We need a fixed-wing VTOL quadplane drone: it goes up and down on four lift rotors and cruises on a wing. The customer is a rental firm that sends aircraft to pipeline, forest-fire and search jobs. Its hirers are strangers to the machine. They will rig it in a hurry, twist the camera by hand and land it hard in wet grass. Worn or broken sections have to be swapped on site. Plan on 100 aircraft a year.

It carries 2.5 kg in the nose, including a stabilised day and thermal camera that sees all round and straight down. With only the cameras aboard it should stay up at least four hours, cruising no faster than 75 km/h. Most sites have no mains power, so a day's flying must come out of the van. It works from a clear patch 5.5 by 3 m with everything turning. Taken apart, no section may be longer than 2 m. Two people with hand tools should rig it in half an hour. Keep it under 30 kg at take-off with full payload, good for 3 g in gusts and turns, and fit for rain. One obvious action must make all the propellers dead while the flight computer and radio stay on.

The bare airframe, without power units, cameras and electronics, should cost us no more than €8,000, with at most €40,000 of tooling for all of it. We have the usual light-aircraft workshop: machining, sheet metal, woodwork, plastics forming, 3D printing, painting and electronics assembly. Outside firms do castings, mouldings, forgings, extrusions and composite lay-up, which we don't do ourselves.

## Design

**What the patch, the van and the hirers demand**

1. **Mass and load cases.** I start from a design mass of 21 kg. Adding up the parts gives about 24 kg with the cameras and 26 kg with full payload, so strength is checked at 26 kg.
   - Hover takes 26 × 9.81 / 4 = 64 N per rotor. Full thrust is 106 N.
   - At 3 g an outer wing panel, with 30% of the area, lifts 230 N. Less its own inertia, 174 N remains (130 N at 21 kg), acting about 700 mm from its root.

2. **Separate lift and cruise propellers.** Tilting rotors would save a motor, but they put a moving joint in the lift path of a hired machine. They would also cruise on propellers sized for 64 N each. Four fixed 30-inch rotors and a 25-inch tail pusher need no tilting joint. The price is four stopped propellers in the airstream.

3. **The 2 m limit splits the airframe.**
   - Two half-wings would be 2.45 m each. Three panels give a 1.69 m centre and outer panels of 1.80 m with their joiners.
   - Carrying the tail on the lift booms would make each boom about 2.08 m long. The tail therefore has its own boom, which unplugs from the pod. Left together, the two would be 2.19 m.
   - A V-tail needs two servos and keeps its surfaces off the grass.

4. **Fuel for the cruise, battery for the hover.** Four hours at about 350 W plus three minutes of hover is 1.5 kWh, or 1.9 kWh with a fifth in reserve. At the chosen pack's 4.4 g/Wh, that is 8.4 kg of battery which needs mains to recharge. An 18 Ah pack, a 350 W propane fuel cell, tank and valve weigh 7.3 kg. The cell recharges the pack, and bottled gas travels in the van.

**A wing that also carries the rotors**

5. **Skins.** Bought-in carbon lay-up would be stiffer, but its hand work runs against the €8,000 aim. I use formed polycarbonate, nominally 0.8 mm on the wing: 2 × 1.29 m² × 0.8 mm × 1.2 g/cm³ = 2.5 kg. It is soft, so foam cores hold it against buckling and metal carries the main loads.

6. **Spar and joiner.** 7075 caps lie on two plywood webs set 6.2 mm apart.
   - Centre caps are 12 × 3 mm, about 31 mm between centres. 174 N × 1.55 m = 270 N m gives about 245 MPa.
   - The joiner is 6 mm thick and 27.5 mm deep in the centre spar. It sees 122 N m at the joint, or about 160 MPa. It slides 200 mm into the centre spar and is held by one M3 screw.

7. **Twist.** One front rotor at full thrust twists the centre wing by 106 N × 0.63 m = 67 N m. A 30 × 1.5 mm 7075 tube, pinned to four milled ribs, takes it at 37 MPa. Alone it would turn about 4° between its hubs; the closed skins help.

8. **Lift booms.** The rotors stand 1,218 mm apart on 28 × 1 mm tubes. In plan the front disc clears the leading edge by 146 mm and the rear disc clears the trailing edge by 5 mm. The weakest section is the cable slot between the mounts: 54 N m on 311 mm³ is about 175 MPa. Cross pins and screws set both motors square to the wing.

**Motors and moving surfaces**

9. **Lift motors.** At 64 N a rotor needs about 480 W ideally, or 690 W at 70% efficiency. That is 2.2 N m at 3,000 rpm. The direct-drive motors give 2 N m continuously and 3.6 N m at peak, so a fully loaded hover is for minutes only. Full thrust uses all of the peak. Each motor brings its own bearings.

10. **Pusher.** The climb draws 15 A: 15 × 44.4 V × 0.85 at 3,830 rpm is 1.4 N m, against 1.9 N m rated. The blade is 317 mm long but its axis stands only about 100 mm off the ground, so an index sensor parks it level. Started on the ground it would throw splinters, so the flight computer must still be set to bar it until the rangefinder shows 2 m.

11. **Control surfaces.** The worst hinge moment is 0.3 N m. Arm and horn are both 20 mm, so the servo sees the same 0.3 N m against a 1.1 N m peak. Ailerons move 20° each way, ruddervators 25°.

12. **Camera turret.** Each axis has a hollow direct-drive motor of 0.08 N m, enough for a 0.3 kg ball 27 mm out of balance. A slip ring lets pan turn without end. A lug and two ledges stop tilt 2° past its travel, so a curious hand cannot wind up the leads.

**Gas, heat and live wires in one narrow pod**

13. **Tank bay.** The tank sits near the balance point between two phenolic frames, under a sealed aluminium roof and lid. The bay is vented and drained overboard and has a gas sensor. Two ducts carry cooling air past it to the fuel cell.

14. **Making it dead.** One twin plug on top breaks the supply to all five propellers. Flight computer, radio, servos and cameras stay live. A rubber lip seals round the plug, and gaskets seal the pod's two hatches. The servo hatches have open slots for the arms, the deck has open holes over the tail clamp's screw (8 mm) and the tail lock screw (10 mm), and the wing's top has one over the rear wing bolt (12.5 mm). All let rain in: the holes need plugs, and how to shield the slots is to be worked out.

15. **Cables and hoses.** Lift power runs behind the spar and inside the booms in 10 and 12 AWG wire. Plugs let the leads part where the aircraft parts. Ethernet, CAN and the turret's video use screened pairs, except in the short lead between the two cameras. The fuel and fill hoses stay inside the pod.

**Making 100 a year**

- Skins and pod shells: polycarbonate, vacuum-formed and routed.
- Fairings, mounts, turret shells: 45 different PA12 parts. €40,000 spread over 45 moulds is under €900 each, too little for injection tools, so they are powder-printed. Hollows and bosses then cost no tooling.
- Caps, tubes and bars: stock sections, sawn and drilled in jigs.
- Motor mounts, hub ribs, joiners: milled aluminium. Plugs, hubs and the tilt axle: turned.
- Trays, lids, plywood webs and ribs: laser-cut flat. Pod frames: routed phenolic.
- Control surfaces and cores: routed spruce and foam.
- Landing bow: one 3 mm 42CrMo4 strip, cut, bent and hardened to a spring.
- Bought: motors, propellers, controllers, servos, cameras, power units, hinges, bearing and fasteners.

**Assembly and service**

1. Thread and pin the ribs on the torque tube, bond the wing's inside into the lower skins, lay the leads, add cores and close with the upper skins.
2. Bond frames, rails and cradles into the tub. Fit fuel cell, tank and battery, seal the tank bay, then fit the power tray.
3. Plug in and clamp the tail, then fit rear deck, landing bow, nose and front deck.
4. Bolt on the centre wing with two M6 bolts, then each boom with four M5 bolts. Slide in the outer panels. Then come the propellers, and last the arming plug.
5. For service, the battery comes out forward once the nose is off. Fuel cell and tank lift out under the front deck, which two screws and the wing hold down. For the cell, the power tray comes out first and the exhaust seal has to be cut.

**Check against the brief**

- Payload 2.5 kg: missed. The mass allows for it, but the nose has a mount only for the camera turret of about 0.6 kg; the other 1.9 kg still needs one: a shelf behind the turret, its room and balance to be worked out. Thrust is only 424 / 255 = 1.66 times full weight, so gusty hover is to be tested. A low pack gives less: full thrust takes about 3,860 rpm, or 38.6 V before losses, and the pack runs down to 36 V. The charge to keep for landing is to be worked out.
- Four hours: estimated at about five with cameras only, before the drag of outriggers and taller bow; to be tested.
- Cruise under 75 km/h: estimated at 65 to 68; to be tested.
- Patch 5.5 × 3 m: the aircraft fits, 4.90 × 2.53 m with rotors turning, but with only 0.30 m spare at each tip and 0.24 m at each end. A plain satellite fix wanders further, so how it keeps to the patch must be worked out.
- Sections under 2 m: met, 1.80 m at most.
- Under 30 kg: about 26 kg by estimate; to be weighed.
- 3 g: spar and joiner hold by calculation, at 245 and 160 MPa against 7075-T6's yield of about 500 MPa; the whole load path is to be load-tested.
- Camera view: straight down is met, as tilt runs to 90°. Looking aft, the recess's rim blocks the line of sight until about 7° below level, and the landing bow's legs stand in the view, so all-round view is missed there. The turret must hang lower, on a taller bow; how much lower, and what that asks of the recess and the tail skid, is to be worked out. Can the buyer live with the bow's legs and the booms' outriggers in the picture?
- Dead propellers: met, with one plug.
- Rain: missed until the openings in point 14 are closed, then to be tested.
- Hard landings, no-mains working, half-hour rigging and swapping sections on site: to be tested.
- Standing unheld in wind, a wing joint that forgives a forgotten screw, charging on a hot day: missed. The weak spots below say what each still needs.
- Cost: not costed; airframe (€8,000) and tooling (€40,000) both need a costing before release. Formed skins, stock sections and printed nylon serve it.

Weak spots I accept, save where a change is named:
- The polycarbonate pod lets the tail turn an estimated 1.3° at full load.
- The feet are only about 0.2 m apart, so the aircraft must be held in wind. No hand belongs beside turning rotors: each lift boom needs an outrigger leg, 2 × 0.787 = 1.57 m apart, which adds mass and drag; what a lopsided landing on one leg does to boom and wing must be checked.
- Fuel-cell cooling has little margin, so the cell is bought with a thermal switch in its gas valve's supply, which shuts off the gas when the cell overheats. The ducts and the still narrower exhaust pipe need sizing for charging on a hot day.
- The servos' continuous rating needs proof.
- The lift rotors stop at any angle.
- The landing bow's inserts need a look after a hard landing.
- Each joiner's M3 screw carries flight load and must be drawn tight. A hurried hirer will forget it, so the spar must carry that load without it, and a sprung pin that snaps in by itself must keep the panel from sliding off. How the lower cap is tied down against the joiner's tip, and where the pin sits, is to be worked out.

**Changes still to come**

The model that follows doesn't yet have the payload shelf, the lower turret on its taller bow, the outrigger legs, the newly sized ducts and exhaust pipe, the plugs and shields against rain, or the wing joint that holds without its screw. All of them hold up its release.

design.py (build123d, millimetres) builds the pieces and their assembly, and ends with product, the parts list, where each made piece names the folder of its shop programs. Its other words: bodies: what moves as one, the first standing still; joins: how the copies of a body hold; joints: a tree, each at 0 in the pose drawn; loops: pins that close a linkage; order: each copy with the way it comes from, and how far; show: about six seconds of the product at work; yearly: how many are made in a year; spec: the ratings, loads, sizes and flows of such a product; drives: what moves each axis; tools: tool points with their payload; balances: it walks, flies, swims or balances; harnesses: wires and cables with their ends, holds and runs, cut to length. Part 1 of 5:

FILE: design.py
"""Long-endurance VTOL quadplane: three-panel wing, two lift booms, fuel-cell pod, V-tail, pusher and camera turret.

Aircraft frame: x to port, y aft from the leading edge, z up from the wing's flat underside.
A side is +1 (port) or -1 (starboard); a face is +1 (upper) or -1 (lower).
"""
import math
from dataclasses import dataclass
from functools import cache

from build123d import *


PORT, STARBOARD = UPPER, LOWER = SIDES = (1, -1)
BOND, COAT = 0.1, 0.08  # glue line; primer and paint on the skins
PLY = 3
PLATE = 2
PRINT_WALL, SPOT_FACE, CORE_WALL = 1.2, 0.2, 5
DRAFT = 0.06  # slope of a forming tool's sides
CLEAR = {2: 2.4, 2.2: 2.6, 2.5: 2.9, 2.9: 3.3, 3: 3.4, 4: 4.5, 5: 5.5, 6: 6.6}  # clearance holes, ISO 273 medium
PILOT = {2.2: 1.75, 2.5: 2, 2.9: 2.3}  # for thread-forming screws

# Sections: Bezier points of the upper and the lower nose, in chords; each runs on straight to the trailing edge.
WING_FOIL = (((0, 0.028), (0, 0.075), (0.08, 0.125), (0.3, 0.13), (0.55, 0.1044), (0.75, 0.058)),
             ((0, 0.028), (0, 0.004), (0.06, 0), (0.16, 0)))  # flat-bottomed, 12% thick
TAIL_NOSE = ((0, 0), (0, 0.032), (0.1, 0.06), (0.45, 0.0588), (0.7, 0.032))
TAIL_FOIL = (TAIL_NOSE, tuple((u, -h) for u, h in TAIL_NOSE))  # symmetric, 10% thick


@dataclass(frozen=True)
class Panel:
    """A straight-tapered flying surface along x, with its hinge line, control surface and servo hatch."""
    foil: tuple
    start: float
    end: float
    chords: tuple  # at x = 0 and at the end
    sweep: float  # of the leading edge at the end, mm
    skin: float
    level: float  # height of the trailing edge's middle
    hinge: tuple = (241, 0, 0)  # y at x = 0, z, sweep in degrees
    horn: float = 0  # x of the pushrod
    flap: tuple = ()  # ends of the control surface, along the hinge from the pushrod
    knuckles: tuple = ()  # likewise
    hatch: tuple = ()  # x, y, width, length

    def edge(self, x):
        return self.sweep * x / self.end

    def chord(self, x):
        return self.chords[0] + (self.chords[1] - self.chords[0]) * x / self.end

    def trailing(self, x):
        return self.edge(x) + self.chord(x)

    def hinge_y(self, x):
        return self.hinge[0] + x * math.tan(math.radians(self.hinge[2]))

    def hinge_frame(self, side=PORT):
        return Pos(side * self.horn, self.hinge_y(self.horn), self.hinge[1]) * Rot(0, 0, side * self.hinge[2])

    def nose(self, x, face, depth, t):
        """The point (y, z) at t of the curved part, that deep under the surface."""
        c = self.chord(x)
        points = [complex(self.edge(x) + u * c, self.level + h * c + face * (self.skin + BOND / 2) * (k > 0))
                  for k, (u, h) in enumerate(self.foil[face < 0])]
        while len(points) > 2:
            points = [a + (b - a) * t for a, b in zip(points, points[1:])]
        way = points[1] - points[0]
        point = points[0] + way * t - 1j * face * depth * way / abs(way)
        return point.real, point.imag

    def height(self, x, y, face, depth=0):
        y0, z0 = self.nose(x, face, depth, 1)
        if y >= y0:
            z1 = self.level + face * (self.skin + BOND / 2 - depth)
            return z0 + (z1 - z0) * (y - y0) / (self.trailing(x) - y0)
        low, high = 0, 1
        for _ in range(30):
            t = (low + high) / 2
            low, high = (t, high) if self.nose(x, face, depth, t)[0] < y else (low, t)
        return self.nose(x, face, depth, t)[1]

    def inside(self, x, y, face):
        """Where a piece ends that is bonded to the skin."""
        return self.height(x, y, face, self.skin + BOND)


@dataclass(frozen=True)
class Core:
    panel: Panel
    ends: tuple
    front: float = 0  # y of a main core's front face; a nose core has none
    pockets: tuple = ()  # routed from below: xs, ys, ceiling
    channels: tuple = ()  # routed from end to end, to lighten it: their sides, as shares of its width

    def rear(self, x):
        return (self.panel.hinge_y(x) - WEB_GAP - PLY if self.front else SPAR_Y - SPAR_W / 2) - BOND

    def channel(self, x, shares):
        """Its front, rear and ceiling at x."""
        front = self.front or self.panel.edge(x)
        ys = [front + (self.rear(x) - front) * share for share in shares]
        return *ys, min(self.panel.inside(x, y, UPPER) for y in ys) - CORE_WALL


# Wing
JOINT_X, JOINT_GAP, DIHEDRAL = 845, 2.5, 2
CENTRE = Panel(WING_FOIL, -JOINT_X, JOINT_X, (305, 305), 0, 0.8, 0.85)
OUTER = Panel(WING_FOIL, 0, 1582, (305, 183), 37, 0.8, 0.85, (241, 7, -2.15), 293, (-41, 646), (25, 310, 595), (273, 153.5, 134, 117))
SPAR_Y, SPAR_SLOT = 80, 6.2  # the joiner slides between the two webs, which are bonded round a waxed gauge
CAP_W, CAP_T = 12, {CENTRE: 3, OUTER: 1.5}
SPAR_W = SPAR_SLOT + 2 * PLY
WEB_GAP = 3  # from the rear web to the hinge line
SEAT_RIB, RIB_PITCH = 54, 237
CENTRE_RIBS = [SEAT_RIB + k * RIB_PITCH for k in (1, 2, 3)]
TORQUE_TUBE, TORQUE_AT, TORQUE_LENGTH = (30, 1.5), (103, 17.7), 2 * JOINT_X - 1
HUB_L, HUB_END, HUB_PIN = 20, 120, (5, 32)  # the metal ribs' hubs: length, y of the back, cross pin
HUB_PINS = [side * x for side in SIDES for x in (SEAT_RIB - PLY / 2 + HUB_L / 2, JOINT_X - HUB_L / 2)]
DUCT = (190, 13)  # hole for the signal wires in the ribs: y, diameter
CABLE_WAY = (147, 15, 48, 18)  # the slot that plugs pass: y, z, length, height
JOINT_RIB, END_PLUG, TIP_CAP = 3, 4, 2
JOINER_T, JOINER_REACH, JOINER_LOCK = 6, 200, 188  # the lock screw hangs the joiner's tip on the upper cap, so that it cannot pry the lower one off
JOINER_PLAY = (SPAR_SLOT - JOINER_T) / 2  # on each of its four sides
SHEAR_PINS, PIN_D, PIN_L = ((34, 15), (215, 10.5)), 6, 16  # y, z
WING_BOLTS, WING_DOWEL_X, DOWEL_D = (60, 248), 32, 8
BOLT_SLEEVE, BOLT_GRIPS = (12, 2.5), (29, 2.1)  # tube, and its lengths at the front and the rear bolt
WING_PORT = (0, 150, 84, 110)  # cable opening over the pod: x, y, width, length
HARDPOINT, HARDPOINT_Y = (84, 20, 8), (63.8, 248.1)
RIB_SCREW, RIB_THREAD, COUNTERSINK = 5, 9, 6.8  # two M3 screws into a bar's end: off its middle, depth, head's seat
LIGHT_Y, LIGHT_Z, LIGHT = 91, 10, (20, 70, 16)
LIGHT_BOARD, LIGHT_SCREW, LIGHT_LEADS = (36, 9, 1), 26, 10

# Control surfaces and their linkage, in the hinge's frame
FLAP_GAP, FLAP_NOSE, FLAP_LAND, FLAP_BEVEL = 2, 1, 1.5, 30
KNUCKLE_D, KNUCKLE_W, NOTCH, HINGE_PIN, HINGE_SHANK = 5, 5, 3, 3, 14
HINGE_BLOCK = (20, 8, 6)
ARM, ROD, ROD_D = 20, 65, 2.5
LINK_BALL, LINK_LENGTH, LINK_THREAD = 5, 16, 7
HORN_T, HORN_X, HORN_TAB = 2, -4, (7, 19)
SERVO, SERVO_X, SERVO_Y = (30, 30, 10), -24, -ROD + 7.5  # 10 mm wing servo
SERVO_LUG = 18.5
HATCH_T, HATCH_R, HATCH_SCREW, LEDGE = 1, 6, 5, 6
ARM_SLOT = (12, 46)

# Lift booms; a rotor's frame has its origin on the tube's axis, and y toward the wing
BOOM_X, BOOM_Y, BOOM_Z, ROTOR_PITCH = 787, 82, -21, 1218
BOOM_D, BOOM_WALL, BOOM_STOP = 28, 1, 26
BOOM_CABLE_Y, BOOM_SLOT, LEAD_SLOT_Y, LEAD_SLOT = 150, (15, 56), 122, (14, 34)
MOUNT_D, MOUNT_BOLTS, MOUNT_SLEEVE = 38, (-22, 29), (7, 0.9)
CLOCK_PIN = (3, 6)  # sets a collar upright on its tube
FRONT_FOOT = ((0, 2), (38, 2), (50, 88), (29, 88), (25, 72), (0, 72))
REAR_FOOT = ((0, 236), (22, 236), (22, 224), (39, 224), (36, 303), (0, 303))
CLAMP_W, CLAMP_SLIT = 14, 1.5
DECK_Z, TONGUE, TONGUE_END, COLLAR_Y = 20, (34, 4), -19, (23, 50)  # motor mount
COLLAR_LUG, COLLAR_STEP, COLLAR_SCREW_Z, COLLAR_VENT, COLLAR_SLIT_END = (16, -23), -14.5, -18.5, 25, -12
COLLAR_BORE, COLLAR_SLIT = BOOM_D + 0.05, 2
LIFT_MOTOR, LIFT_BOLTS = (87, 29), 36  # four M4 on a 36 mm circle
LIFT_PROP, PROP_BOLTS, PROP_HUB, CLAMP_PLATE = (762, 267), 23, (36, 8), (32, 3)  # 30 x 10.5 inch; four M3 on a 23 mm circle
PROP_BORE, PROP_PILOT = 10, 10
ROTOR_ANGLES = (-6, 14, 59, 28)
ESC, ESC_Y, LID, LID_SCREW = (24, 44, 12), 84, (36, 74, 1), 15

# Bodies along y. A row: y, half width, bottom, widest line, top, half widths of the flat bottom and top, fullness.
SLEEVE = ((22.2, 22, -27, 0, 33, 3, 17, 0.65), (60, 22, -27, 0, 33, 3, 17, 0.65), (122, 22, -19, 0, 33, 2, 17, 0.62),
          (134, 20, -18, 0, 28, 1, 10, 0.6), (146, 15.5, -15.5, 0, 15.5, 0.5, 0.5, 0.55))
CAP = ((-39, 2.5, 6, 12, 18, 0.3, 0.3, 0.55), (-33, 9, -4, 12, 24, 0.5, 0.5, 0.55), (-20, 18, -17, 12, 30, 1, 1, 0.58),
       (-4, 22, -25, 12, 34, 3, 3, 0.62), (22, 22, -27, 12, 34, 3, 3, 0.65))
POD_BELLY, POD_SEAM, POD_WALL, NOSE_JOINT, POD_END = -185, -50, 1.2, -195, 770
POD_ROW = (89, POD_BELLY, POD_SEAM, 0, 50, 56, 0.7)
POD = ((NOSE_JOINT, *POD_ROW), (285, *POD_ROW), (335, 87, POD_BELLY, POD_SEAM, 0, 46, 54, 0.7),
       (450, 73, -159, POD_SEAM, 0, 28, 46, 0.65), (550, 58, -132, POD_SEAM, -3, 14, 26, 0.6),
       (650, 44, -106, POD_SEAM, -10, 5, 8, 0.57), (POD_END, 30.5, -80.5, POD_SEAM, -19.5, 0.5, 0.5, 0.55))
NOSE = ((-572, 6, -96, -90, -84, 0.3, 0.3, 0.55), (-569, 18, -107, -89.6, -72, 0.5, 0.5, 0.55), (-560, 33, -120, -88.4, -58, 1, 1, 0.55),
        (-540, 51, -138, -85.5, -42, 2, 3, 0.56), (-500, 69, -159, -78, -24, 8, 14, 0.58), (-450, 79, -172, -68, -12, 18, 28, 0.62),
        (-350, 87, -183, -55, -2, 40, 48, 0.68), (-250, *POD_ROW), (NOSE_JOINT - 0.3, *POD_ROW))
PROBE_X, PROBE_Z, PROBE_TIP, PROBE_STEP, PROBE_END = 260, -22, -143, -77, 62
PROBE_POD = ((4, 6, -14, 0, 14, 0.5, 0.5, 0.55), (25, 14, -29, 0, 20, 1, 1, 0.6), (70, 25, -40, 0, 20, 3, 3, 0.62),
             (130, 31, -44, 0, 20, 5, 5, 0.62), (210, 26, -36, 0, 20, 3, 3, 0.6), (270, 15, -19, 0, 14, 1, 1, 0.56),
             (301, 4, -4, 0, 4, 0.3, 0.3, 0.55))
PROBE_SEAM, BLISTER_SEAM, SEAM = 150, 10, 0.4
PROBE_LIP = 24  # y where the lip under the tube ends, in a 1 mm land
AIRSPEED, AIRSPEED_Y = (18, 24, 10), 135
BLISTER_X, BLISTER_Y, BLISTER_TAB = 715, 128, (-79, -68, -8)  # the tab's inner end, front and rear
BLISTER = ((-62, 4, -4, 2, 8, 0.3, 0.3, 0.55), (-54, 13, -12, 2, 12, 0.5, 0.5, 0.55), (-30, 27, -25, 2, 16, 1, 1, 0.55),
           (5, 34, -31, 2, 16, 1, 1, 0.55), (35, 29, -25, 2, 16, 1, 1, 0.55), (54, 16, -13, 2, 12, 0.5, 0.5, 0.55),
           (61, 5, -4, 2, 8, 0.3, 0.3, 0.55))
BLISTER_PORT = (BLISTER_X, 140, 58, 54)
BLISTER_SCREWS, PROBE_SCREWS = ((-70, -62), (-30, -62), (0, 48)), ((0, 215), (0, 262))
SKIN_BOSS, FAIRING_POST, FAIRING_SEAT = (14, 5), 7.5, -PRINT_WALL - BOND
FAIRING_SCREWS = [*((side * (BLISTER_X + x), BLISTER_Y + y) for side in SIDES for x, y in BLISTER_SCREWS), *((PROBE_X + x, y) for x, y in PROBE_SCREWS)]
FAIRING = ((-46, 30, -12, -4, 1, 12, 12, 0.6), (-20, 46, -20, -4, 17, 20, 24, 0.6), (10, 53, -20, -4, 29, 20, 32, 0.62),
           (50, 54, -20, -4, 36, 20, 36, 0.65))
FAIRING_WALL = 2.4
FAIRING_PLAN = ((19, -45), (28, -42), (72, 2), (47, 2), (43.5, 10), (41, 22), (39.5, 36), (39.5, 60))  # x, y: a 1 mm land on its rim

# Inside the pod
FRAMES = (-169, 50, 256, 470)  # front faces
NOSE_FRAME_T = 4  # it carries the battery
RING_SPIGOT, RING_WALL, FLOOR_BEAM = 18, 1.6, 18
BEAM, BEAM_SCREW_X, BEAM_THREAD = (96, 16, 12), 42, 8
BEAM_TOP = -POD_WALL - BOND
BEAM_SCREWS = [(side * BEAM_SCREW_X, BEAM_TOP - BEAM[2] / 2) for side in SIDES]  # x, z
RAIL, RAIL_X, RAIL_Z = (15, 1.5), 87.55, -57
TRAY_T, STANDOFF, MODULE_SCREW, BOARD_CORNER = 1.2, 8, 22, 3
CLINCH = 4.2  # hole for a self-clinching M3 nut or standoff
POWER_TRAY, POWER_TRAY_Y, TRAY_SCREWS = (168, 200), -58, (78, 80)
AVIONICS_Z = -82
CELL, CELL_Y, CELL_Z, CELL_PAD, UNIT_CORNER = (124, 176, 100), -74, -168, 3, 8
TANK, TANK_Y, TANK_Z, TANK_NECK = (112, 172), 168, -114, 6
END_STOP, END_STOP_Z, CELL_STOP = (28, 14, 35.8), -139, (9, 60, 3)
ROOF_T, ROOF_W, TANK_PORT, TANK_LID = 1, 170, (0, 154, 116, 188), (0, 154, 136, 202)  # port and lid: x, y, width, length
LID_BOLTS = [(side * 63.5, TANK_LID[1] + 80 * k) for side in SIDES for k in (-1, 0, 1)]
AIR_DUCT, GROMMET, GROMMET_ZS = (63, 46, 26), (4.4, 8, 12), (TANK_Z, -80)  # duct: inner x, length, height; grommet: bore, shank, flange
GAS_SENSOR, GAS_SENSOR_AT = (16, 20, 10), (32, 74)
SEAM_LAP = (14, 1.8)  # height, thickness
BATTERY, BATTERY_Y, BATTERY_Z = (130, 146, 88), -243, -140
STRAP, CRADLE, CRADLE_TUNNEL = (20, 1), (64, 28), -176
BELLY_SCREWS = (-133, -45, 131, 219)
POWER_BOARD, POWER_AT, POWER_HOLES = (100, 150, 1.6), (22, -78), (45, 53)
PILOT_BOARD, PILOT_AT, PILOT_HOLES = (62, 96, 1.6), (6, 372), (27, 44)
PROCESSOR, PROCESSOR_AT = (34, 60, 16), (-52, -70)
RADIO, RADIO_AT, RADIO_LUG = (34, 64, 16), (-54, 367), 23
GNSS, GNSS_AT, PUSHER_ESC_AT = (44, 14), (0, 445), (55, 335)
ARMING_AT, ARMING_PITCH = (22, -58), 26
EXHAUST_AT, EXHAUST_D, EXHAUST_HOLE, EXHAUST_ENDS = (-98, -178), 20, 30, (-32, 25)  # y, z; the pipe's ends, from the skin
FILLER_AT, FILLER = (72, -128), (12, 18)  # y, z; thread and length
XT90_PITCH, XT90_CUP = 10.9, 5.8
FRONT_HATCH, REAR_HATCH = (0, -117, 96, 94), (0, 379, 96, 144)
BAY_HATCH_T, GASKET_T, BAY_RIM_T = 1.5, 1, 2
HATCH_LAP, DECK_PORT, DECK_SPLIT = 11, (0, 150, 96, 140), 238
ARMING_SOCKET, ARMING_SEAL, SEAL_LIP = (22, 11, 20), (62, 23), 0.35  # XT90
ARMING_PLUG = (ARMING_PITCH + ARMING_SOCKET[0], ARMING_SOCKET[1], 40)

# On the pod
BOW_Y, BOW_W, BOW_T, BOW_FLAT, BOW_R, BOW_LEG, BOW_ANGLE, BOW_FOOT, BOW_BOLT = -182, 26, 3, 51, 16, 80, 66, 16, 30
HEIGHT = BOW_T - POD_BELLY + BOW_R * (1 - math.cos(math.radians(BOW_ANGLE))) + BOW_LEG * math.sin(math.radians(BOW_ANGLE))  # wing over feet
DECK_SCREWS = [(side * 40, BOW_Y) for side in SIDES]
RANGER_Y, RANGER, RANGER_SCREW = 309, (54, 26, 40), (36, 270)
SCOOP_Y, SCOOP_Z, SCOOP = 62, -88, (15, 78, 32)

# Turret; its frame has its origin in the ball's middle
TURRET_Y, TURRET_Z, LOOK_DOWN = -468, -176, 15
TILT = (-20, 90)  # degrees down from level
BALL_R, BALL_HALF, BALL_WALL, BALL_SPLIT = 60, 38, 1.8, -24
WELL_R, WELL_FRONT, WELL_REAR, WELL_TOP, WELL_KNEE, WELL_WALL = 65, 71, 108, -100, -135, 2.4
WELL_RIM = ((-545, -143), (-520, -130), (-490, -122), (-470, -127), (-450, -139), (-430, -152), (-400, -178))  # y, z: a 1 mm land on the rim
CHEEK, YOKE_TOP, YOKE_T, SKIRT_Z = (39, 42), 75, 3, 22
STOP_LUG, STOP_LEAN, STOP_PLAY = (8, 5, 4), 30, 2  # length, thickness, height; degrees toward the port cheek, and past each end of the tilt
STOP_LEDGE, STOP_GAP = (30, 10, 10), 1  # it fills the drum's corner, clear of the ball
YOKE_INSERT = 3  # hole for a heat-set M2 insert
TIE_BAR = 38  # height of the cable tie in the cheek
SLIP_RING = (12.5, 19, 7)  # diameter, length, shaft
GIMBAL, GIMBAL_BORE, GIMBAL_BOLTS = (40, 18), 13, (20, 30)  # bolt circles of rotor and stator
TURRET_PLATE, DAMPER, DAMPER_AT = (58, 3), (10, 8), 22
BEARING, AXLE_SHOULDER, AXLE_FLANGE, AXLE_BOLTS = (17, 26, 5), 19, 42, 35  # 6803
AXLE_SEAT = BEARING[0] + 0.012  # m5
AXLE_SPIGOT = (BEARING[1] + 1, CHEEK[1] - CHEEK[0])  # diameter, length: the bearing is pressed on first, and passes the spigot's hole in the cheek
CAMERA_BACK, CAMERA_SCREWS = 22, ((-24, 20), (-24, -20))
DAY_AT, DAY_WINDOW, HEAT_AT, HEAT_WINDOW = (0, 8), (40, -50), (7, -27), (22, -42)  # x, z; diameter, y of the seat
FACE_SCREWS, COVER_SCREWS = ((0, 47), (-10, -46)), ((-24, 26), (24, 26))

# Tail
TAIL_D, TAIL_WALL, TAIL_ENDS = 55, 0.6, (598, 1556)
TAIL_Y, TAIL_RISE = 1305, 35
TAIL_LOCK, LOCK_INSERT, SOCKET_PLAY = 685, 6, 0.3  # a screw's tip sets the tail upright before the clamp is drawn
SOCKET_Y, SOCKET_RING, O_RING, RING_GROOVE = 618, 752, 2, (58.2, 2.7)  # its front, and the O-ring in its mouth
TAIL_CLAMP, TAIL_CLAMP_BORE, CLAMP_LIP = (61, 22), TAIL_D + 0.05, (52, 2)  # diameters and lengths
PINCH_X, PINCH_LUG, PINCH_SLIT, CLAMP_EAR = 36.5, (-11, 8), 5, 34.5
PINCH_Y = SOCKET_Y - TAIL_CLAMP[1] / 2
CLAMP_EARS = [(CLAMP_EAR * math.cos(math.radians(a)), CLAMP_EAR * math.sin(math.radians(a))) for a in (180, 240, 300)]  # x, z
TAIL = Panel(TAIL_FOIL, 65, 708, (246, 126), 73, 0.75, 0, (188, 0, -2.2), 229, (-118, 422), (-80, 130, 340), (218, 105, 94, 96))
TAIL_SPAR, TAIL_SPAR_Y, TAIL_SPAR_ENDS, TAIL_SPAR_LOCK = (10, 0.8), 80, (31, 480), 50
TAIL_RIBS, TAIL_DUCT, TAIL_PORT, TAIL_PIN_Y, TAIL_PIN_D = (66.5, 290, 470), (122, 10), 14, 160, 4
ROOT_PEGS, ROOT_PEG_HOLE = (20, 215), 5
AERIALS, AERIAL_COLLAR, SKID_Y, SKID = (818, 1160), 84, 1096, (42, 105)
PLUG, PUSHER_MOTOR, PUSHER_BOLTS = (16, 4), (78, 32), 30  # spigot and flange; four M4 on a 30 mm circle
PLUG_SCREW_Y = TAIL_ENDS[1] - PLUG[0] / 2
PLUG_SCREWS = [(math.sin(math.radians(a)), -math.cos(math.radians(a))) for a in (-78, 0, 78)]  # x and z of their way out
PUSHER_PROP, PUSHER_HUB, PUSHER_ANGLE = (635, 480), (30, 14), 12  # 25 x 19 inch

ON = (Align.CENTER, Align.CENTER, Align.MIN)
UNDER = (Align.CENTER, Align.CENTER, Align.MAX)
X, Y, Z = Vector(1, 0, 0), Vector(0, 1, 0), Vector(0, 0, 1)


# ---------------------------------------------------------------- features that many pieces share

def across(y):
    """A sketch plane across the fuselage: x to port, y up; it looks forward."""
    return Plane.XZ.offset(-y)


def station(x):
    """A sketch plane across the span: x aft, y up; it looks to port."""
    return Plane.YZ.offset(x)


def peg(at, along, d, length, mode=Mode.ADD):
    with Locations(Plane(at, z_dir=along)):
        Cylinder(d / 2, length, align=ON, mode=mode)


def bore(at, along, d, depth, lead_in=0):
    peg(at, along, d, depth, Mode.SUBTRACT)
    if lead_in:
        with Locations(Plane(at, z_dir=along)):
            Cone(d / 2 + lead_in, d / 2, lead_in, align=ON, mode=Mode.SUBTRACT)


def block(xs, ys, zs, mode=Mode.ADD):
    with Locations(tuple(sum(ends) / 2 for ends in (xs, ys, zs))):
        Box(*(abs(b - a) for a, b in (xs, ys, zs)), mode=mode)


def corners(x, y, at=(0, 0)):
    return [(at[0] + i * x, at[1] + j * y) for i in SIDES for j in SIDES]


def bolt_circle(d):
    return corners(d / math.sqrt(8), d / math.sqrt(8))


def window(x, y, width, length, radius=8, mode=Mode.ADD):
    with Locations((x, y)):
        RectangleRounded(width, length, radius, mode=mode)


def circles(points, d, mode=Mode.ADD):
    with Locations(*points):
        Circle(d / 2, mode=mode)


def outline(*points, mode=Mode.ADD):
    """A polygon through these corners, whichever way round they run."""
    area = sum(a[0] * b[1] - a[1] * b[0] for a, b in zip(points, points[1:] + points[:1]))
    Polygon(*(points if area > 0 else points[::-1]), align=None, mode=mode)


def turned(*profile):
    """Adds a body of revolution about z, from its corners (r, z)."""
    with BuildSketch(Plane.XZ, mode=Mode.PRIVATE) as half:
        outline(*profile)
    revolve(half.sketch, Axis.Z)


def handed(piece):
    """The starboard twin of a port piece."""
    with BuildPart() as twin:
        add(piece)
        mirror(about=Plane.YZ, mode=Mode.REPLACE)
    return twin.part


def foil_wire(panel, x, first, second, until=None):
    """A closed section between two lines (face, depth): forward along the first, and aft along the second."""
    until, edges = until or panel.trailing(x), []
    for way, (face, depth) in ((-1, first), (1, second)):
        curve = [Vector(x, *panel.nose(x, face, depth, k / 16)) for k in range(17)]
        straight = [curve[-1], Vector(x, until, panel.height(x, until, face, depth))]
        edges += [Edge.make_spline(curve[::way], parameters=list(range(17))), Edge.make_line(*straight[::way])][::way]
    if (edges[1] @ 1 - edges[2] @ 0).length > 1e-6:
        edges.insert(2, Edge.make_line(edges[1] @ 1, edges[2] @ 0))
    return Wire([*edges, Edge.make_line(edges[-1] @ 1, edges[0] @ 0)])


def foil_layer(panel, face, outer, inner, ends=None):
    """What lies between two depths under one surface."""
    return Solid.make_loft([foil_wire(panel, x, (face, outer), (face, inner)) for x in ends or (panel.start, panel.end)], True)


def foil_body(panel, ends, depth=0, short=0):
    """The whole section, that deep under the surface, and that far short of the trailing edge."""
    return Solid.make_loft([foil_wire(panel, x, (UPPER, depth), (LOWER, depth), panel.trailing(x) - short) for x in ends], True)


def rib_face(panel, x):
    """The room inside the skins at x, as a face to sketch with."""
    depth = panel.skin + BOND
    face = station(x).to_local_coords(Face(foil_wire(panel, x, (UPPER, depth), (LOWER, depth), panel.trailing(x) - 14)))
    return face if face.normal_at().Z > 0 else -face


def eased(rows, count):
    """Rows at even steps, on curves that pass through the given ones without overshoot."""
    steps = [math.hypot(b[0] - a[0], 2 * (b[1] - a[1])) for a, b in zip(rows, rows[1:])]
    rates = [[(v - u) / h for u, v in zip(a, b)] for a, b, h in zip(rows, rows[1:], steps)]
    slopes = [rates[0], *([2 * p * q / (p + q) if p * q > 0 else 0 for p, q in zip(a, b)] for a, b in zip(rates, rates[1:])), rates[-1]]
    out = []
    for i in range(count):
        s, k = i * sum(steps) / (count - 1), 0
        while k < len(steps) - 1 and s > steps[k]:
            s, k = s - steps[k], k + 1
        t, h = s / steps[k], steps[k]
        out.append([(1 + 2 * t) * (1 - t) ** 2 * a + t * (1 - t) ** 2 * h * p + t * t * (3 - 2 * t) * b + t * t * (t - 1) * h * q
                    for a, b, p, q in zip(rows[k], rows[k + 1], slopes[k], slopes[k + 1])])
    return out


def hull_rows(rows, wall):
    """The sections of a body, that deep under its surface."""
    rows, out = eased(rows, max(12, round((rows[-1][0] - rows[0][0]) / 24), 3 * len(rows))), []
    for k, (y, half, low, seam, high, *rest) in enumerate(rows):
        a, b = rows[max(k - 1, 0)], rows[min(k + 1, len(rows) - 1)]
        inset = [wall * min(math.hypot(1, (b[i] - a[i]) / (b[0] - a[0])), 3) for i in (1, 2, 4)]
        out.append((y, half - inset[0], low + inset[1], seam, high - inset[2], *rest))
    return out


def hull_edges(row, face, way=1):
    """One half of a section, from the seam on one side to the seam on the other; it leans in by the tool's draft."""
    y, half, low, seam, high, belly, back, full = row
    z, flat = (high, back) if face > 0 else (low, belly)
    lean = full * abs(z - seam) * math.tan(math.radians(1))
    quarter = [(half, seam), (half - lean, seam + full * (z - seam)), (flat + full * (half - flat), z), (flat, z)]
    return [Edge.make_bezier(*((way * x, y, h) for x, h in quarter)), Edge.make_line((way * flat, y, z), (-way * flat, y, z)),
            Edge.make_bezier(*((-way * x, y, h) for x, h in quarter[::-1]))]


@cache
def hull(rows, wall=0, first=0, last=None):
    """A smooth body through the rows; first and last leave sections off, to close the ends of a hollow."""
    return Solid.make_loft([Wire(hull_edges(r, UPPER) + hull_edges(r, LOWER, -1)) for r in hull_rows(rows, wall)[first:last]])


def half_hull(rows, face, foot=None):
    """The body above or below the seam; with a foot, its sides run on to that height."""
    sections = []
    for row in rows:
        edges = hull_edges(row, face)
        rim = [edges[-1] @ 1, *([] if foot is None else [(-side * (row[1] + DRAFT * abs(foot - row[3])), row[0], foot) for side in SIDES]), edges[0] @ 0]
        sections.append(Wire([*edges, *(Edge.make_line(a, b) for a, b in zip(rim, rim[1:]))]))
    return Solid.make_loft(sections)


def hull_shell(rows, wall, face):
    """The skin above or below the seam."""
    sections = []
    for outer, inner in zip(hull_rows(rows, 0), hull_rows(rows, wall)):
        a, b = hull_edges(outer, face), hull_edges(inner, face, -1)
        sections.append(Wire([*a, Edge.make_line(a[-1] @ 1, b[0] @ 0), *b, Edge.make_line(b[-1] @ 1, a[0] @ 0)]))
    return Solid.make_loft(sections)


@cache
def pod_row(depth, y):
    return (0, *min(eased(hull_rows(POD, depth), 2000), key=lambda r: abs(r[0] - y))[1:])


def pod_face(depth, y=NOSE_JOINT):
    """The pod's section at y, that deep under its surface, as a face to sketch with."""
    row = pod_row(depth, y)
    face = across(0).to_local_coords(Face(Wire(hull_edges(row, UPPER) + hull_edges(row, LOWER, -1))))
    return face if face.normal_at().Z > 0 else -face


def flank(side, y, z, depth=0):
    """A plane on the tub's side, that deep under its surface; it looks outward."""
    edge, low, high = hull_edges(pod_row(depth, y), LOWER, side)[0], 0, 1
    for _ in range(16):
        t = (low + high) / 2
        low, high = (t, high) if (edge @ t).Z > z else (low, t)
    return Plane(((edge @ t).X, y, z), x_dir=Y, z_dir=(edge % t).cross(Y) * side)


# ---------------------------------------------------------------- wing and tail panels

def skin_openings(panel, face):
    """What is routed out of a skin, seen from above."""
    with BuildSketch() as openings:
        if panel is CENTRE:
            circles([(0, y) for y in WING_BOLTS], BOLT_SLEEVE[0] + 0.5)
        if panel is CENTRE and face == UPPER:
            circles([(side * (JOINT_X - JOINER_LOCK), SPAR_Y) for side in SIDES], 9)
        elif panel is CENTRE:
            window(*WING_PORT)
            circles([(PROBE_X, DUCT[0])], 16)
            circles(FAIRING_SCREWS, CLEAR[3])
            for side in SIDES:
                window(side * BLISTER_PORT[0], *BLISTER_PORT[1:], 20)
                window(side * BOOM_X, BOOM_CABLE_Y, 26, BOOM_SLOT[1])
                circles([(side * WING_DOWEL_X, WING_BOLTS[0])], DOWEL_D + 0.5)
                circles([(side * (BOOM_X + x), y) for x in (0, *MOUNT_BOLTS) for y in HARDPOINT_Y], MOUNT_SLEEVE[0] + 0.5)
        else:
            with Locations(Pos(0, 0, -panel.hinge[1]) * panel.hinge_frame()):
                window(sum(panel.flap) / 2, 50 - FLAP_GAP, panel.flap[1] - panel.flap[0] + 2 * FLAP_GAP, 100, 2.2)
            if face == LOWER:
                window(*panel.hatch, HATCH_R)
    return openings.sketch


@cache
def skin(panel, face):
    with BuildPart() as piece:
        add(foil_layer(panel, face, 0, panel.skin, (panel.start + BOND, panel.end - BOND)))
        extrude(skin_openings(panel, face), 50, both=True, mode=Mode.SUBTRACT)
    return piece.part


def make_centre_upper_skin():
    return skin(CENTRE, UPPER)


def make_centre_lower_skin():
    with BuildPart() as piece:
        add(skin(CENTRE, LOWER))
        split(bisect_by=Plane.XY.offset(CENTRE.nose(0, LOWER, 0, 0)[1] - BOND), keep=Keep.BOTTOM)
        split(bisect_by=Plane.XY.offset(COAT))
    return piece.part


def make_port_upper_skin():
    return skin(OUTER, UPPER)


def make_port_lower_skin():
    return skin(OUTER, LOWER)


def make_starboard_upper_skin():
    return handed(skin(OUTER, UPPER))


def make_starboard_lower_skin():
    return handed(skin(OUTER, LOWER))


def make_port_tail_upper_skin():
    return skin(TAIL, UPPER)


def make_port_tail_lower_skin():
    return skin(TAIL, LOWER)


def make_starboard_tail_upper_skin():
    return handed(skin(TAIL, UPPER))


def make_starboard_tail_lower_skin():
    return handed(skin(TAIL, LOWER))


def bay(panel):
    """Where spars and webs end: at the two end ribs."""
    inner, outer = {CENTRE: (JOINT_RIB, JOINT_RIB), OUTER: (END_PLUG, END_PLUG), TAIL: (PLY, END_PLUG)}[panel]
    return panel.start + inner + BOND, panel.end - outer - BOND


def spar_top(panel, x):
    return min(panel.inside(x, SPAR_Y + side * CAP_W / 2, UPPER) for side in SIDES)


def spar_room(panel, x):
    """Bottom and top of the room between the caps, which run straight."""
    a, b = bay(panel)
    top = spar_top(panel, a) + (spar_top(panel, b) - spar_top(panel, a)) * (x - a) / (b - a)
    return panel.skin + BOND + CAP_T[panel], top - CAP_T[panel]


def spar_cap(panel, holes=()):
    with BuildPart() as cap:
        Box(round(bay(panel)[1] - bay(panel)[0] - 1), CAP_W, CAP_T[panel], align=ON)
        for x in holes:
            bore((x, 0, 0), Z, CLEAR[3], CAP_T[panel])
    return cap.part


def make_centre_lower_cap():
    return spar_cap(CENTRE)


def make_centre_upper_cap():
    return spar_cap(CENTRE, [side * (JOINT_X - JOINER_LOCK) for side in SIDES])


def make_outer_cap():
    return spar_cap(OUTER)


def spar_web(panel):
    a, b = bay(panel)
    with BuildPart() as web:
        with BuildSketch(Plane.XZ):
            outline(*((a, z) for z in spar_room(panel, a)), *((b, z) for z in spar_room(panel, b)[::-1]))
        extrude(amount=PLY / 2, both=True)
    return web.part


def make_centre_spar_web():
    return spar_web(CENTRE)


def make_outer_spar_web():
    return spar_web(OUTER)


def in_panel(panel, x, y):
    """A point of the hinge's frame, in the panel's."""
    point = (panel.hinge_frame() * Pos(x, y)).position
    return point.X, point.Y


def rear_web(panel, ends=None):
    """It lies along the hinge line between both skins, and takes the hinges' fixed shanks."""
    skew, points = math.radians(panel.hinge[2]), []
    for way, x in zip(SIDES, ends or bay(panel)):
        along = (x - panel.horn) / math.cos(skew) + way * 0.4
        points += [(along, panel.inside(*in_panel(panel, along, -WEB_GAP), face) - panel.hinge[1]) for face in SIDES[::way]]
    with BuildPart() as web:
        with BuildSketch(Plane.XZ):
            outline(*points)
            if panel.knuckles:
                circles([(x, 0) for x in panel.knuckles], HINGE_PIN + BOND, Mode.SUBTRACT)
        extrude(amount=PLY / 2, both=True)
    return web.part


def make_centre_rear_web():
    return rear_web(CENTRE, (SEAT_RIB + PLY / 2, bay(CENTRE)[1]))


def make_outer_rear_web():
    return rear_web(OUTER)


def make_tail_rear_web():
    return rear_web(TAIL)


def make_hinge_block():
    """Bonded to the front of a rear web, it takes the rest of a hinge's shank."""
    with BuildPart() as piece:
        Box(*HINGE_BLOCK, align=(Align.CENTER, Align.MAX, Align.CENTER))
        bore((0, 0, 0), -Y, HINGE_PIN + BOND, HINGE_BLOCK[1])
    return piece.part


def rib(panel, x, front, holes):
    """A rib from front to the rear web; holes (y, diameter) lie at half its height."""
    x += PLY / 2
    rear = panel.hinge_y(x) - WEB_GAP - PLY - BOND / 2
    with BuildPart() as piece:
        with BuildSketch(Plane.YZ):
            add(rib_face(panel, x))
            outline((front, -50), (rear, -50), (rear, 50), (front, 50), mode=Mode.INTERSECT)
            for y, d in holes:
                circles([(y, sum(panel.inside(x, y, face) for face in SIDES) / 2)], d, Mode.SUBTRACT)
        extrude(amount=PLY / 2, both=True)
    return piece.part


def make_centre_rib():
    with BuildPart() as piece:
        add(rib(CENTRE, 0, SPAR_Y + SPAR_W / 2, [DUCT]))
        with BuildSketch(Plane.YZ):
            window(*CABLE_WAY)
            circles([TORQUE_AT], TORQUE_TUBE[0] + 2 * BOND)
        extrude(amount=PLY, both=True, mode=Mode.SUBTRACT)
    return piece.part


def rib_screws(*bars):
    """Where (y, z) a metal rib is screwed to the ends of the bars at these y."""
    return [(y + end * RIB_SCREW, CENTRE.skin + HARDPOINT[2] / 2) for y in bars for end in SIDES]


def rib_between(front, rear):
    with BuildSketch() as face:
        add(rib_face(CENTRE, 0))
        outline((front, -50), (rear, -50), (rear, 50), (front, 50), mode=Mode.INTERSECT)
    return face.sketch


def hub_rib(web):
    """A milled rib whose hub is bonded and pinned to the torque tube: 2.4 MPa in the glue at one rotor's full thrust, 67 N m."""
    with BuildPart() as piece:
        extrude(Plane.YZ * web, JOINT_RIB, dir=X)
        extrude(Plane.YZ * rib_between(SPAR_Y + SPAR_W / 2 + BOND, HUB_END), HUB_L, dir=X)
        bore((0, *TORQUE_AT), X, TORQUE_TUBE[0] + 2 * BOND, HUB_L)
        bore((HUB_L / 2, TORQUE_AT[0], 0), Z, HUB_PIN[0] + BOND, 50)
    return piece.part


def seat_web():
    with BuildSketch() as web:
        add(rib_between(SPAR_Y + SPAR_W / 2 + BOND, WING_BOLTS[1] + HARDPOINT[1] / 2))
        window(*CABLE_WAY, mode=Mode.SUBTRACT)
        circles([(DUCT[0], sum(CENTRE.inside(0, DUCT[0], face) for face in SIDES) / 2)], DUCT[1], Mode.SUBTRACT)
        circles(rib_screws(WING_BOLTS[1]), CLEAR[3], Mode.SUBTRACT)
    return web.sketch


@cache
def make_port_seat_rib():
    """It leads the torque tube's twist to the two wing bolts: by the spar at the front, by the bolt block at the rear."""
    return hub_rib(seat_web())


def make_starboard_seat_rib():
    return handed(make_port_seat_rib())


def make_torque_tube():
    """It ties the lift booms to the pod in pitch."""
    with BuildPart() as tube:
        with BuildSketch(Plane.YZ):
            Circle(TORQUE_TUBE[0] / 2)
            Circle(TORQUE_TUBE[0] / 2 - TORQUE_TUBE[1], mode=Mode.SUBTRACT)
        extrude(amount=TORQUE_LENGTH / 2, both=True)
        for x in HUB_PINS:
            bore((x, 0, -TORQUE_TUBE[0]), Z, HUB_PIN[0] + BOND, 2 * TORQUE_TUBE[0])
    return tube.part


# Cores. The centre ones are arches over the cables; the outer one has bays for plug and servo, and notches for the hinge blocks.
CORE_PLAY, OPEN_TOP = 1, 24
NOSE_CHANNELS, MAIN_CHANNELS = ((0.25, 0.62), (0.45, 0.8)), ((0.06, 0.34), (0.4, 0.64), (0.7, 0.93))
ARCH = tuple(((-RIB_PITCH, RIB_PITCH), (front, rear), ceiling) for front, rear, ceiling in ((126, 170, 20), (158, 204, 14), (192, 225, 8)))
CENTRE_CORE, SHORT_CORE = (Core(CENTRE, (CORE_PLAY - room / 2, room / 2 - CORE_PLAY), HUB_END + 0.5, ARCH)
                           for room in (RIB_PITCH - PLY, JOINT_X - JOINT_RIB - CENTRE_RIBS[-1] - PLY / 2))
CENTRE_NOSE_CORE = Core(CENTRE, (WING_DOWEL_X + 9, JOINT_X - 12), 0, (((BLISTER_X - 84, JOINT_X), (50, 90), 11),), NOSE_CHANNELS)
OUTER_NOSE_CORE = Core(OUTER, (END_PLUG + CORE_PLAY, OUTER.end - END_PLUG - CORE_PLAY), channels=NOSE_CHANNELS)
OUTER_CORE = Core(OUTER, OUTER_NOSE_CORE.ends, SPAR_Y + SPAR_W / 2 + BOND, (
    ((-10, 130), (112, 170), 20), ((-10, 220), (112, 204), 13), ((196, 350), (70, 220), 14.5), ((196, 350), (184, 250), OPEN_TOP),
    *(((x - 19, x + 19), (y - 17, y + 10), OPEN_TOP) for x, y in (in_panel(OUTER, along, 0) for along in OUTER.knuckles[1:]))), MAIN_CHANNELS)


def core_plan(core):
    with BuildSketch() as plan:
        outline(*((x, core.front or core.panel.edge(x) - 2) for x in core.ends), *((x, core.rear(x)) for x in core.ends[::-1]))
    return plan.sketch


def pocket_plan(xs, ys):
    with BuildSketch() as plan:
        window(sum(xs) / 2, sum(ys) / 2, abs(xs[1] - xs[0]), ys[1] - ys[0])
    return plan.sketch


@cache
def foam(core):
    """Bonded to both skins, it keeps them from buckling; a nose core also backs their seam at the leading edge."""
    with BuildPart() as piece:
        add(foil_body(core.panel, (core.panel.start, core.panel.end), core.panel.skin + BOND, 14))
        extrude(core_plan(core), 50, mode=Mode.INTERSECT)
        for xs, ys, ceiling in core.pockets:
            extrude(pocket_plan(xs, ys), ceiling, mode=Mode.SUBTRACT)
        for shares in core.channels:
            for x in core.ends:
                front, rear, ceiling = core.channel(x, shares)
                with BuildSketch(station(x)):
                    outline((front, 0), (rear, 0), (rear, ceiling), (front, ceiling))
            loft(ruled=True, mode=Mode.SUBTRACT)
    return piece.part


def make_centre_core():
    return foam(CENTRE_CORE)


def make_short_core():
    return foam(SHORT_CORE)


def make_port_inner_nose_core():
    return foam(CENTRE_NOSE_CORE)


def make_starboard_inner_nose_core():
    return handed(foam(CENTRE_NOSE_CORE))


def make_port_nose_core():
    return foam(OUTER_NOSE_CORE)


def make_starboard_nose_core():
    return handed(foam(OUTER_NOSE_CORE))


def make_port_main_core():
    return foam(OUTER_CORE)


def make_starboard_main_core():
    return handed(foam(OUTER_CORE))


def tail_rib(k, *holes):
    return rib(TAIL, TAIL_RIBS[k], -1, [(TAIL_SPAR_Y, TAIL_SPAR[0] + 2 * BOND), *holes])


def make_tail_root_rib():
    return tail_rib(0, (TAIL_DUCT[0], TAIL_PORT), (TAIL_PIN_Y, TAIL_PIN_D + BOND))


def make_tail_middle_rib():
    return tail_rib(1, TAIL_DUCT)


def make_tail_outer_rib():
    return tail_rib(2)


def joint_holes():
    """Joiner slot, cable way and pin holes, through both ribs of a wing joint."""
    bottom, top = spar_room(CENTRE, 0)
    window(SPAR_Y, (bottom + top) / 2, SPAR_SLOT + 3.2, top - bottom, 1.6, Mode.SUBTRACT)
    window(*CABLE_WAY, mode=Mode.SUBTRACT)
    circles(SHEAR_PINS, PIN_D + 2 * BOND, Mode.SUBTRACT)


def joint_web():
    with BuildSketch() as web:
        add(rib_face(CENTRE, 0))
        joint_holes()
        circles(rib_screws(*HARDPOINT_Y), CLEAR[3], Mode.SUBTRACT)
    return web.sketch


@cache
def make_starboard_joint_rib():
    """It rings the spar's mouth against the joiner's prying, and ties a boom's hardpoints to the torque tube."""
    with BuildPart() as piece:
        add(hub_rib(joint_web()))
        for y, z in rib_screws(*HARDPOINT_Y):
            bore((0, y, z), X, CLEAR[3], JOINT_RIB, (COUNTERSINK - CLEAR[3]) / 2)
    return piece.part


def make_port_joint_rib():
    return handed(make_starboard_joint_rib())


KINK = Pos(JOINT_GAP, 0, 0) * Rot(0, -DIHEDRAL, 0)  # the outer panel, seen from the centre wing's end


@cache
def make_port_root_rib():
    """Its wedge-shaped rim takes up the dihedral; the holes run square to the centre wing."""
    with BuildPart() as piece:
        add(KINK * foil_body(OUTER, (-2 * JOINT_GAP, -BOND)))
        add(KINK * foil_body(OUTER, (-1, END_PLUG), OUTER.skin + BOND, 14))
        with BuildSketch(Plane.YZ):
            Rectangle(800, 100)
            joint_holes()
        extrude(amount=20, mode=Mode.INTERSECT)
    return piece.part


def make_starboard_root_rib():
    return handed(make_port_root_rib())


def make_joiner():
    """Bonded into the outer spar, it slides into the centre one. Carbon as 7075."""
    low, high = (z + way * JOINER_PLAY for z, way in zip(spar_room(CENTRE, 0), SIDES))
    step, rise = JOINT_GAP + END_PLUG + 0.5, END_PLUG + 6

    def outer(x, face):
        point = (KINK * Pos(x, 0, spar_room(OUTER, x)[face > 0] - face * BOND)).position
        return point.X, point.Z

    with BuildPart() as joiner:
        with BuildSketch(Plane.XZ):
            outline((-JOINER_REACH, low + 3), (8 - JOINER_REACH, low), (step, low), outer(rise, LOWER), outer(JOINER_REACH, LOWER),
                    outer(JOINER_REACH, UPPER), outer(rise, UPPER), (step, high), (8 - JOINER_REACH, high), (-JOINER_REACH, high - 3))
            for x in (-166, -116, -66, 66, 116, 166):
                middle = (low + high) / 2 if x < 0 else (outer(x, LOWER)[1] + outer(x, UPPER)[1]) / 2
                with Locations((x, middle)):
                    SlotOverall(40, 14, mode=Mode.SUBTRACT)
        extrude(amount=JOINER_T / 2, both=True)
        bore((-JOINER_LOCK, 0, high), -Z, 3, 8)
        bore((-JOINER_LOCK, 0, high), -Z, 2.5, 10)
    return joiner.part


def sleeve(tube, length):
    """It takes a bolt's preload off the plastic, and stands on metal."""
    with BuildPart() as piece:
        with BuildSketch():
            Circle(tube[0] / 2)
            Circle(tube[0] / 2 - tube[1], mode=Mode.SUBTRACT)
        extrude(amount=length)
    return piece.part


def make_front_bolt_sleeve():
    return sleeve(BOLT_SLEEVE, BOLT_GRIPS[0])


def make_rear_bolt_sleeve():
    return sleeve(BOLT_SLEEVE, BOLT_GRIPS[1])


def make_front_bolt_block():
    """It fills the wing round the front bolt's sleeve."""
    with BuildPart() as piece:
        add(foil_body(CENTRE, (-WING_DOWEL_X - 8, WING_DOWEL_X + 8), CENTRE.skin + BOND, 14))
        block((-50, 50), (WING_BOLTS[0] - 10, SPAR_Y - SPAR_W / 2), (-1, 50), Mode.INTERSECT)
        bore((0, WING_BOLTS[0], 0), Z, BOLT_SLEEVE[0] + BOND, 50)
        for side in SIDES:
            bore((side * WING_DOWEL_X, WING_BOLTS[0], 0), Z, DOWEL_D + 3 * BOND, 12)  # the dowels are bonded in a jig
            block((side * 9, side * 25), (0, 100), (4, 28), Mode.SUBTRACT)
            block((side * 9, side * 37), (0, 100), (15, 28), Mode.SUBTRACT)
    return piece.part


HARDPOINT_END, BOLT_BLOCK_END = JOINT_X - JOINT_RIB - BOOM_X, SEAT_RIB - PLY / 2


def rib_threads(x):
    for end in SIDES:
        for d, depth in ((3, RIB_THREAD), (2.5, RIB_THREAD + 2)):
            bore((x, end * RIB_SCREW, HARDPOINT[2] / 2), X * -x, d, depth)


def make_rear_bolt_block():
    """A bar between the tails of the seat ribs, under the rear bolt's head."""
    with BuildPart() as piece:
        Box(2 * BOLT_BLOCK_END, *HARDPOINT[1:], align=ON)
        bore((0, 0, 0), Z, CLEAR[6], HARDPOINT[2])
        for side in SIDES:
            rib_threads(side * BOLT_BLOCK_END)
    return piece.part

def make_hardpoint():
    """A boom mount's pilot goes into the plain hole, its bolts into the tapped ones on either side."""
    with BuildPart() as piece:
        with Locations((HARDPOINT_END - HARDPOINT[0] / 2, 0)):
            Box(*HARDPOINT, align=ON)
        bore((0, 0, 0), Z, 6, HARDPOINT[2])
        for x in MOUNT_BOLTS:
            bore((x, 0, 0), Z, 5, HARDPOINT[2])
        rib_threads(HARDPOINT_END)
    return piece.part


def tip_rib(panel):
    with BuildPart() as piece:
        add(Pos(-panel.end, 0) * foil_body(panel, (panel.end + BOND, panel.end + TIP_CAP)))
        add(Pos(-panel.end, 0) * foil_body(panel, (panel.end - END_PLUG, panel.end + 1), panel.skin + BOND, 14))
    return piece.part


@cache
def make_port_tip_rib():
    with BuildPart() as piece:
        add(tip_rib(OUTER))
        bore((TIP_CAP, LIGHT_Y + LIGHT_LEADS, LIGHT_Z), -X, 8, 10)
        for side in SIDES:
            bore((TIP_CAP, LIGHT_Y + side * LIGHT_SCREW, LIGHT_Z), -X, PILOT[2.2], 10)
    return piece.part


def make_starboard_tip_rib():
    return handed(make_port_tip_rib())


def make_tail_tip_rib():
    return tip_rib(TAIL)


def make_light_lens():
    depth, length, height = LIGHT
    with BuildPart() as lens:
        with BuildSketch(Plane.XZ) as plan:
            outline((-length / 2, 0), (length / 2, 0), (length / 2 - 5, depth), (5 - length / 2, depth))
            fillet(plan.vertices().group_by(Axis.Y)[-1], 8)
        extrude(amount=height / 2, both=True)
        fillet([e for f in lens.faces().filter_by(Axis.Y) for e in f.edges() if e.center().Z > 1], 4)
        with BuildSketch():
            RectangleRounded(LIGHT_BOARD[0] + 4, height - 4, 2)
        extrude(amount=depth - 3, mode=Mode.SUBTRACT)
        for side in SIDES:
            bore((side * LIGHT_SCREW, 0, 0), Z, CLEAR[2.2], depth)
            bore((side * LIGHT_SCREW, 0, 4), Z, 5, depth)
    return lens.part


def make_light_board():
    with BuildPart() as board:
        Box(*LIGHT_BOARD, align=ON)
    return board.part


def flap_section(panel, x):
    """Corners (y, z) of a control surface, in the hinge's frame: from the trailing edge over the top and back underneath."""
    rear, points = 50, []
    for _ in range(4):
        px, py = in_panel(panel, x, rear)
        rear += panel.trailing(px) - py
    for face in SIDES:
        shoulder = 0
        for _ in range(6):
            z = panel.height(*in_panel(panel, x, shoulder), face) - panel.hinge[1]
            shoulder = (abs(z) - FLAP_LAND) * math.tan(math.radians(FLAP_BEVEL)) - FLAP_NOSE
        edge = panel.level + face * (panel.skin + BOND / 2) - panel.hinge[1]
        points += [(rear, edge), (shoulder, z), (-FLAP_NOSE, face * FLAP_LAND)][::face]
    return points


def knuckle_notches(panel):
    with BuildSketch() as notches:
        for x in panel.knuckles:
            window(x, NOTCH - 5, KNUCKLE_W + 3, 10, 2.1)
    return notches.sketch


def horn_slot():
    with BuildSketch() as slot:
        with Locations((HORN_X, sum(HORN_TAB) / 2)):
            SlotCenterToCenter(HORN_TAB[1] - HORN_TAB[0], HORN_T + 2 * BOND, rotation=90)
    return slot.sketch


@cache
def flap(panel):
    with BuildPart() as piece:
        for x in panel.flap:
            with BuildSketch(station(x)):
                outline(*flap_section(panel, x))
        loft(ruled=True)
        extrude(knuckle_notches(panel) + horn_slot(), 20, both=True, mode=Mode.SUBTRACT)
        for x in panel.knuckles:
            bore((x, 0, 0), Y, HINGE_PIN + BOND, HINGE_SHANK + 1)
    return piece.part


def make_port_aileron():
    return flap(OUTER)


def make_starboard_aileron():
    return handed(flap(OUTER))


def make_ruddervator():
    return flap(TAIL)


def make_horn():
    with BuildPart() as horn:
        with BuildSketch(Plane.YZ):
            outline((HORN_TAB[0], 2), (HORN_TAB[1], 2), (HORN_TAB[1], -9), (2, -ARM - 3), (-3, -ARM + 2), (HORN_TAB[0], -9))
            circles([(0, -ARM)], 8)
            circles([(0, -ARM)], 2, Mode.SUBTRACT)
        extrude(amount=HORN_T / 2, both=True)
    return horn.part


def hatch_depth(panel):
    """How deep the hatch's outside lies under the surface; it stands a little proud."""
    return panel.skin + BOND - HATCH_T


def hatch_screws(panel, side=PORT):
    """Where the four screws bear on the hatch, square to its surface."""
    x, y, width, length = panel.hatch
    planes = []
    for px, py in corners(width / 2 - HATCH_SCREW, length / 2 - HATCH_SCREW, (x, y)):
        z, along, aft = (panel.height(px + dx, py + dy, LOWER, hatch_depth(panel)) for dx, dy in ((0, 0), (0.1, 0), (0, 0.1)))
        planes.append(Plane((side * px, py, z), z_dir=(side * (along - z), aft - z, -0.1)))
    return planes


def hatch_span(panel):
    return panel.hatch[0] - panel.hatch[2], panel.hatch[0] + panel.hatch[2]


def hatch_plan(panel):
    x, y, width, length = panel.hatch
    with BuildSketch() as plan:
        window(x, y, width - 2, length - 2, HATCH_R - 1)
        with Locations(Pos(0, 0, -panel.hinge[1]) * panel.hinge_frame()):
            window(HORN_X + 2, -ROD, *ARM_SLOT, 3, Mode.SUBTRACT)
    return plan.sketch


def make_wing_hatch():
    with BuildPart() as hatch:
        with BuildSketch(Plane.XY.offset(hatch_depth(OUTER))):
            add(hatch_plan(OUTER))
            circles([tuple(screw.origin)[:2] for screw in hatch_screws(OUTER)], CLEAR[2.2], Mode.SUBTRACT)
        extrude(amount=HATCH_T)
    return hatch.part


@cache
def make_port_tail_hatch():
    with BuildPart() as hatch:
        add(foil_layer(TAIL, LOWER, hatch_depth(TAIL), TAIL.skin + BOND, hatch_span(TAIL)))
        extrude(hatch_plan(TAIL), 30, both=True, mode=Mode.INTERSECT)
        for screw in hatch_screws(TAIL):
            bore(screw.origin + screw.z_dir, -screw.z_dir, CLEAR[2.2], 4)
    return hatch.part


def make_starboard_tail_hatch():
    return handed(make_port_tail_hatch())


@cache
def servo_frame(panel):
    """A ledge for the hatch, bonded inside the skin, with a bridge that the servo is screwed up into."""
    x, y, width, length = panel.hatch
    depth, hinge = panel.skin + BOND, panel.hinge_frame()
    with BuildPart() as bridge:
        block((SERVO_X - 2, SERVO_X + 2), (-200, -WEB_GAP - PLY - 2), (-20, SERVO[2] / 2 + 1.5))
        block((SERVO_X - 7, SERVO_X + 7), (SERVO_Y - SERVO_LUG - 4, SERVO_Y + SERVO_LUG + 4), (1, SERVO[2] / 2 + 1.5))
        block((-50, 0), (SERVO_Y - SERVO_LUG - 4, SERVO_Y + SERVO_LUG + 4), (-30, 1), Mode.SUBTRACT)
        with Locations((SERVO_X, SERVO_Y)):
            Box(SERVO[0], SERVO[1] + 0.4, SERVO[2], mode=Mode.SUBTRACT)
        for side in SIDES:
            bore((SERVO_X, SERVO_Y + side * SERVO_LUG, 0), Z, PILOT[2.2], 10)
    with BuildPart() as frame:
        add(hinge * bridge.part)
        add(foil_body(panel, hatch_span(panel), depth + 0.5, 14), mode=Mode.INTERSECT)
        with BuildPart() as ledge:
            add(foil_layer(panel, LOWER, depth, depth + 1.5, hatch_span(panel)))
            with BuildSketch():
                window(x, y, width - 2 * LEDGE, length - 2 * LEDGE, 12)
            extrude(amount=30, both=True, mode=Mode.SUBTRACT)
        with BuildSketch():
            window(x, y, width + 2 * LEDGE, length + 2 * LEDGE, HATCH_R + LEDGE)
        extrude(amount=30, both=True, mode=Mode.INTERSECT)
        for screw in hatch_screws(panel):
            peg(screw.origin - screw.z_dir * (HATCH_T + 1), -screw.z_dir, 5.5, 5)
            bore(screw.origin, -screw.z_dir, PILOT[2.2], 8)
        if panel is TAIL:
            bore((0, TAIL_SPAR_Y, 0), X, TAIL_SPAR[0] + 2 * BOND, panel.end)
    return frame.part


def make_port_servo_frame():
    return servo_frame(OUTER)


def make_starboard_servo_frame():
    return handed(servo_frame(OUTER))


def make_port_tail_servo_frame():
    return servo_frame(TAIL)


def make_starboard_tail_servo_frame():
    return handed(servo_frame(TAIL))


ROD_LENGTH = ROD - 2 * (LINK_LENGTH - LINK_THREAD)


def make_pushrod():
    with BuildPart() as rod:
        peg((0, -ROD_LENGTH / 2, 0), Y, ROD_D, ROD_LENGTH)
    return rod.part


def make_tail_spar():
    """Carbon tube as 7075."""
    with BuildPart() as spar:
        with BuildSketch(Plane.YZ):
            Circle(TAIL_SPAR[0] / 2)
            Circle(TAIL_SPAR[0] / 2 - TAIL_SPAR[1], mode=Mode.SUBTRACT)
        extrude(amount=TAIL_SPAR_ENDS[1] - TAIL_SPAR_ENDS[0])
        bore((TAIL_SPAR_LOCK - TAIL_SPAR_ENDS[0], 0, 0), Z, CLEAR[2], 10)
    return spar.part
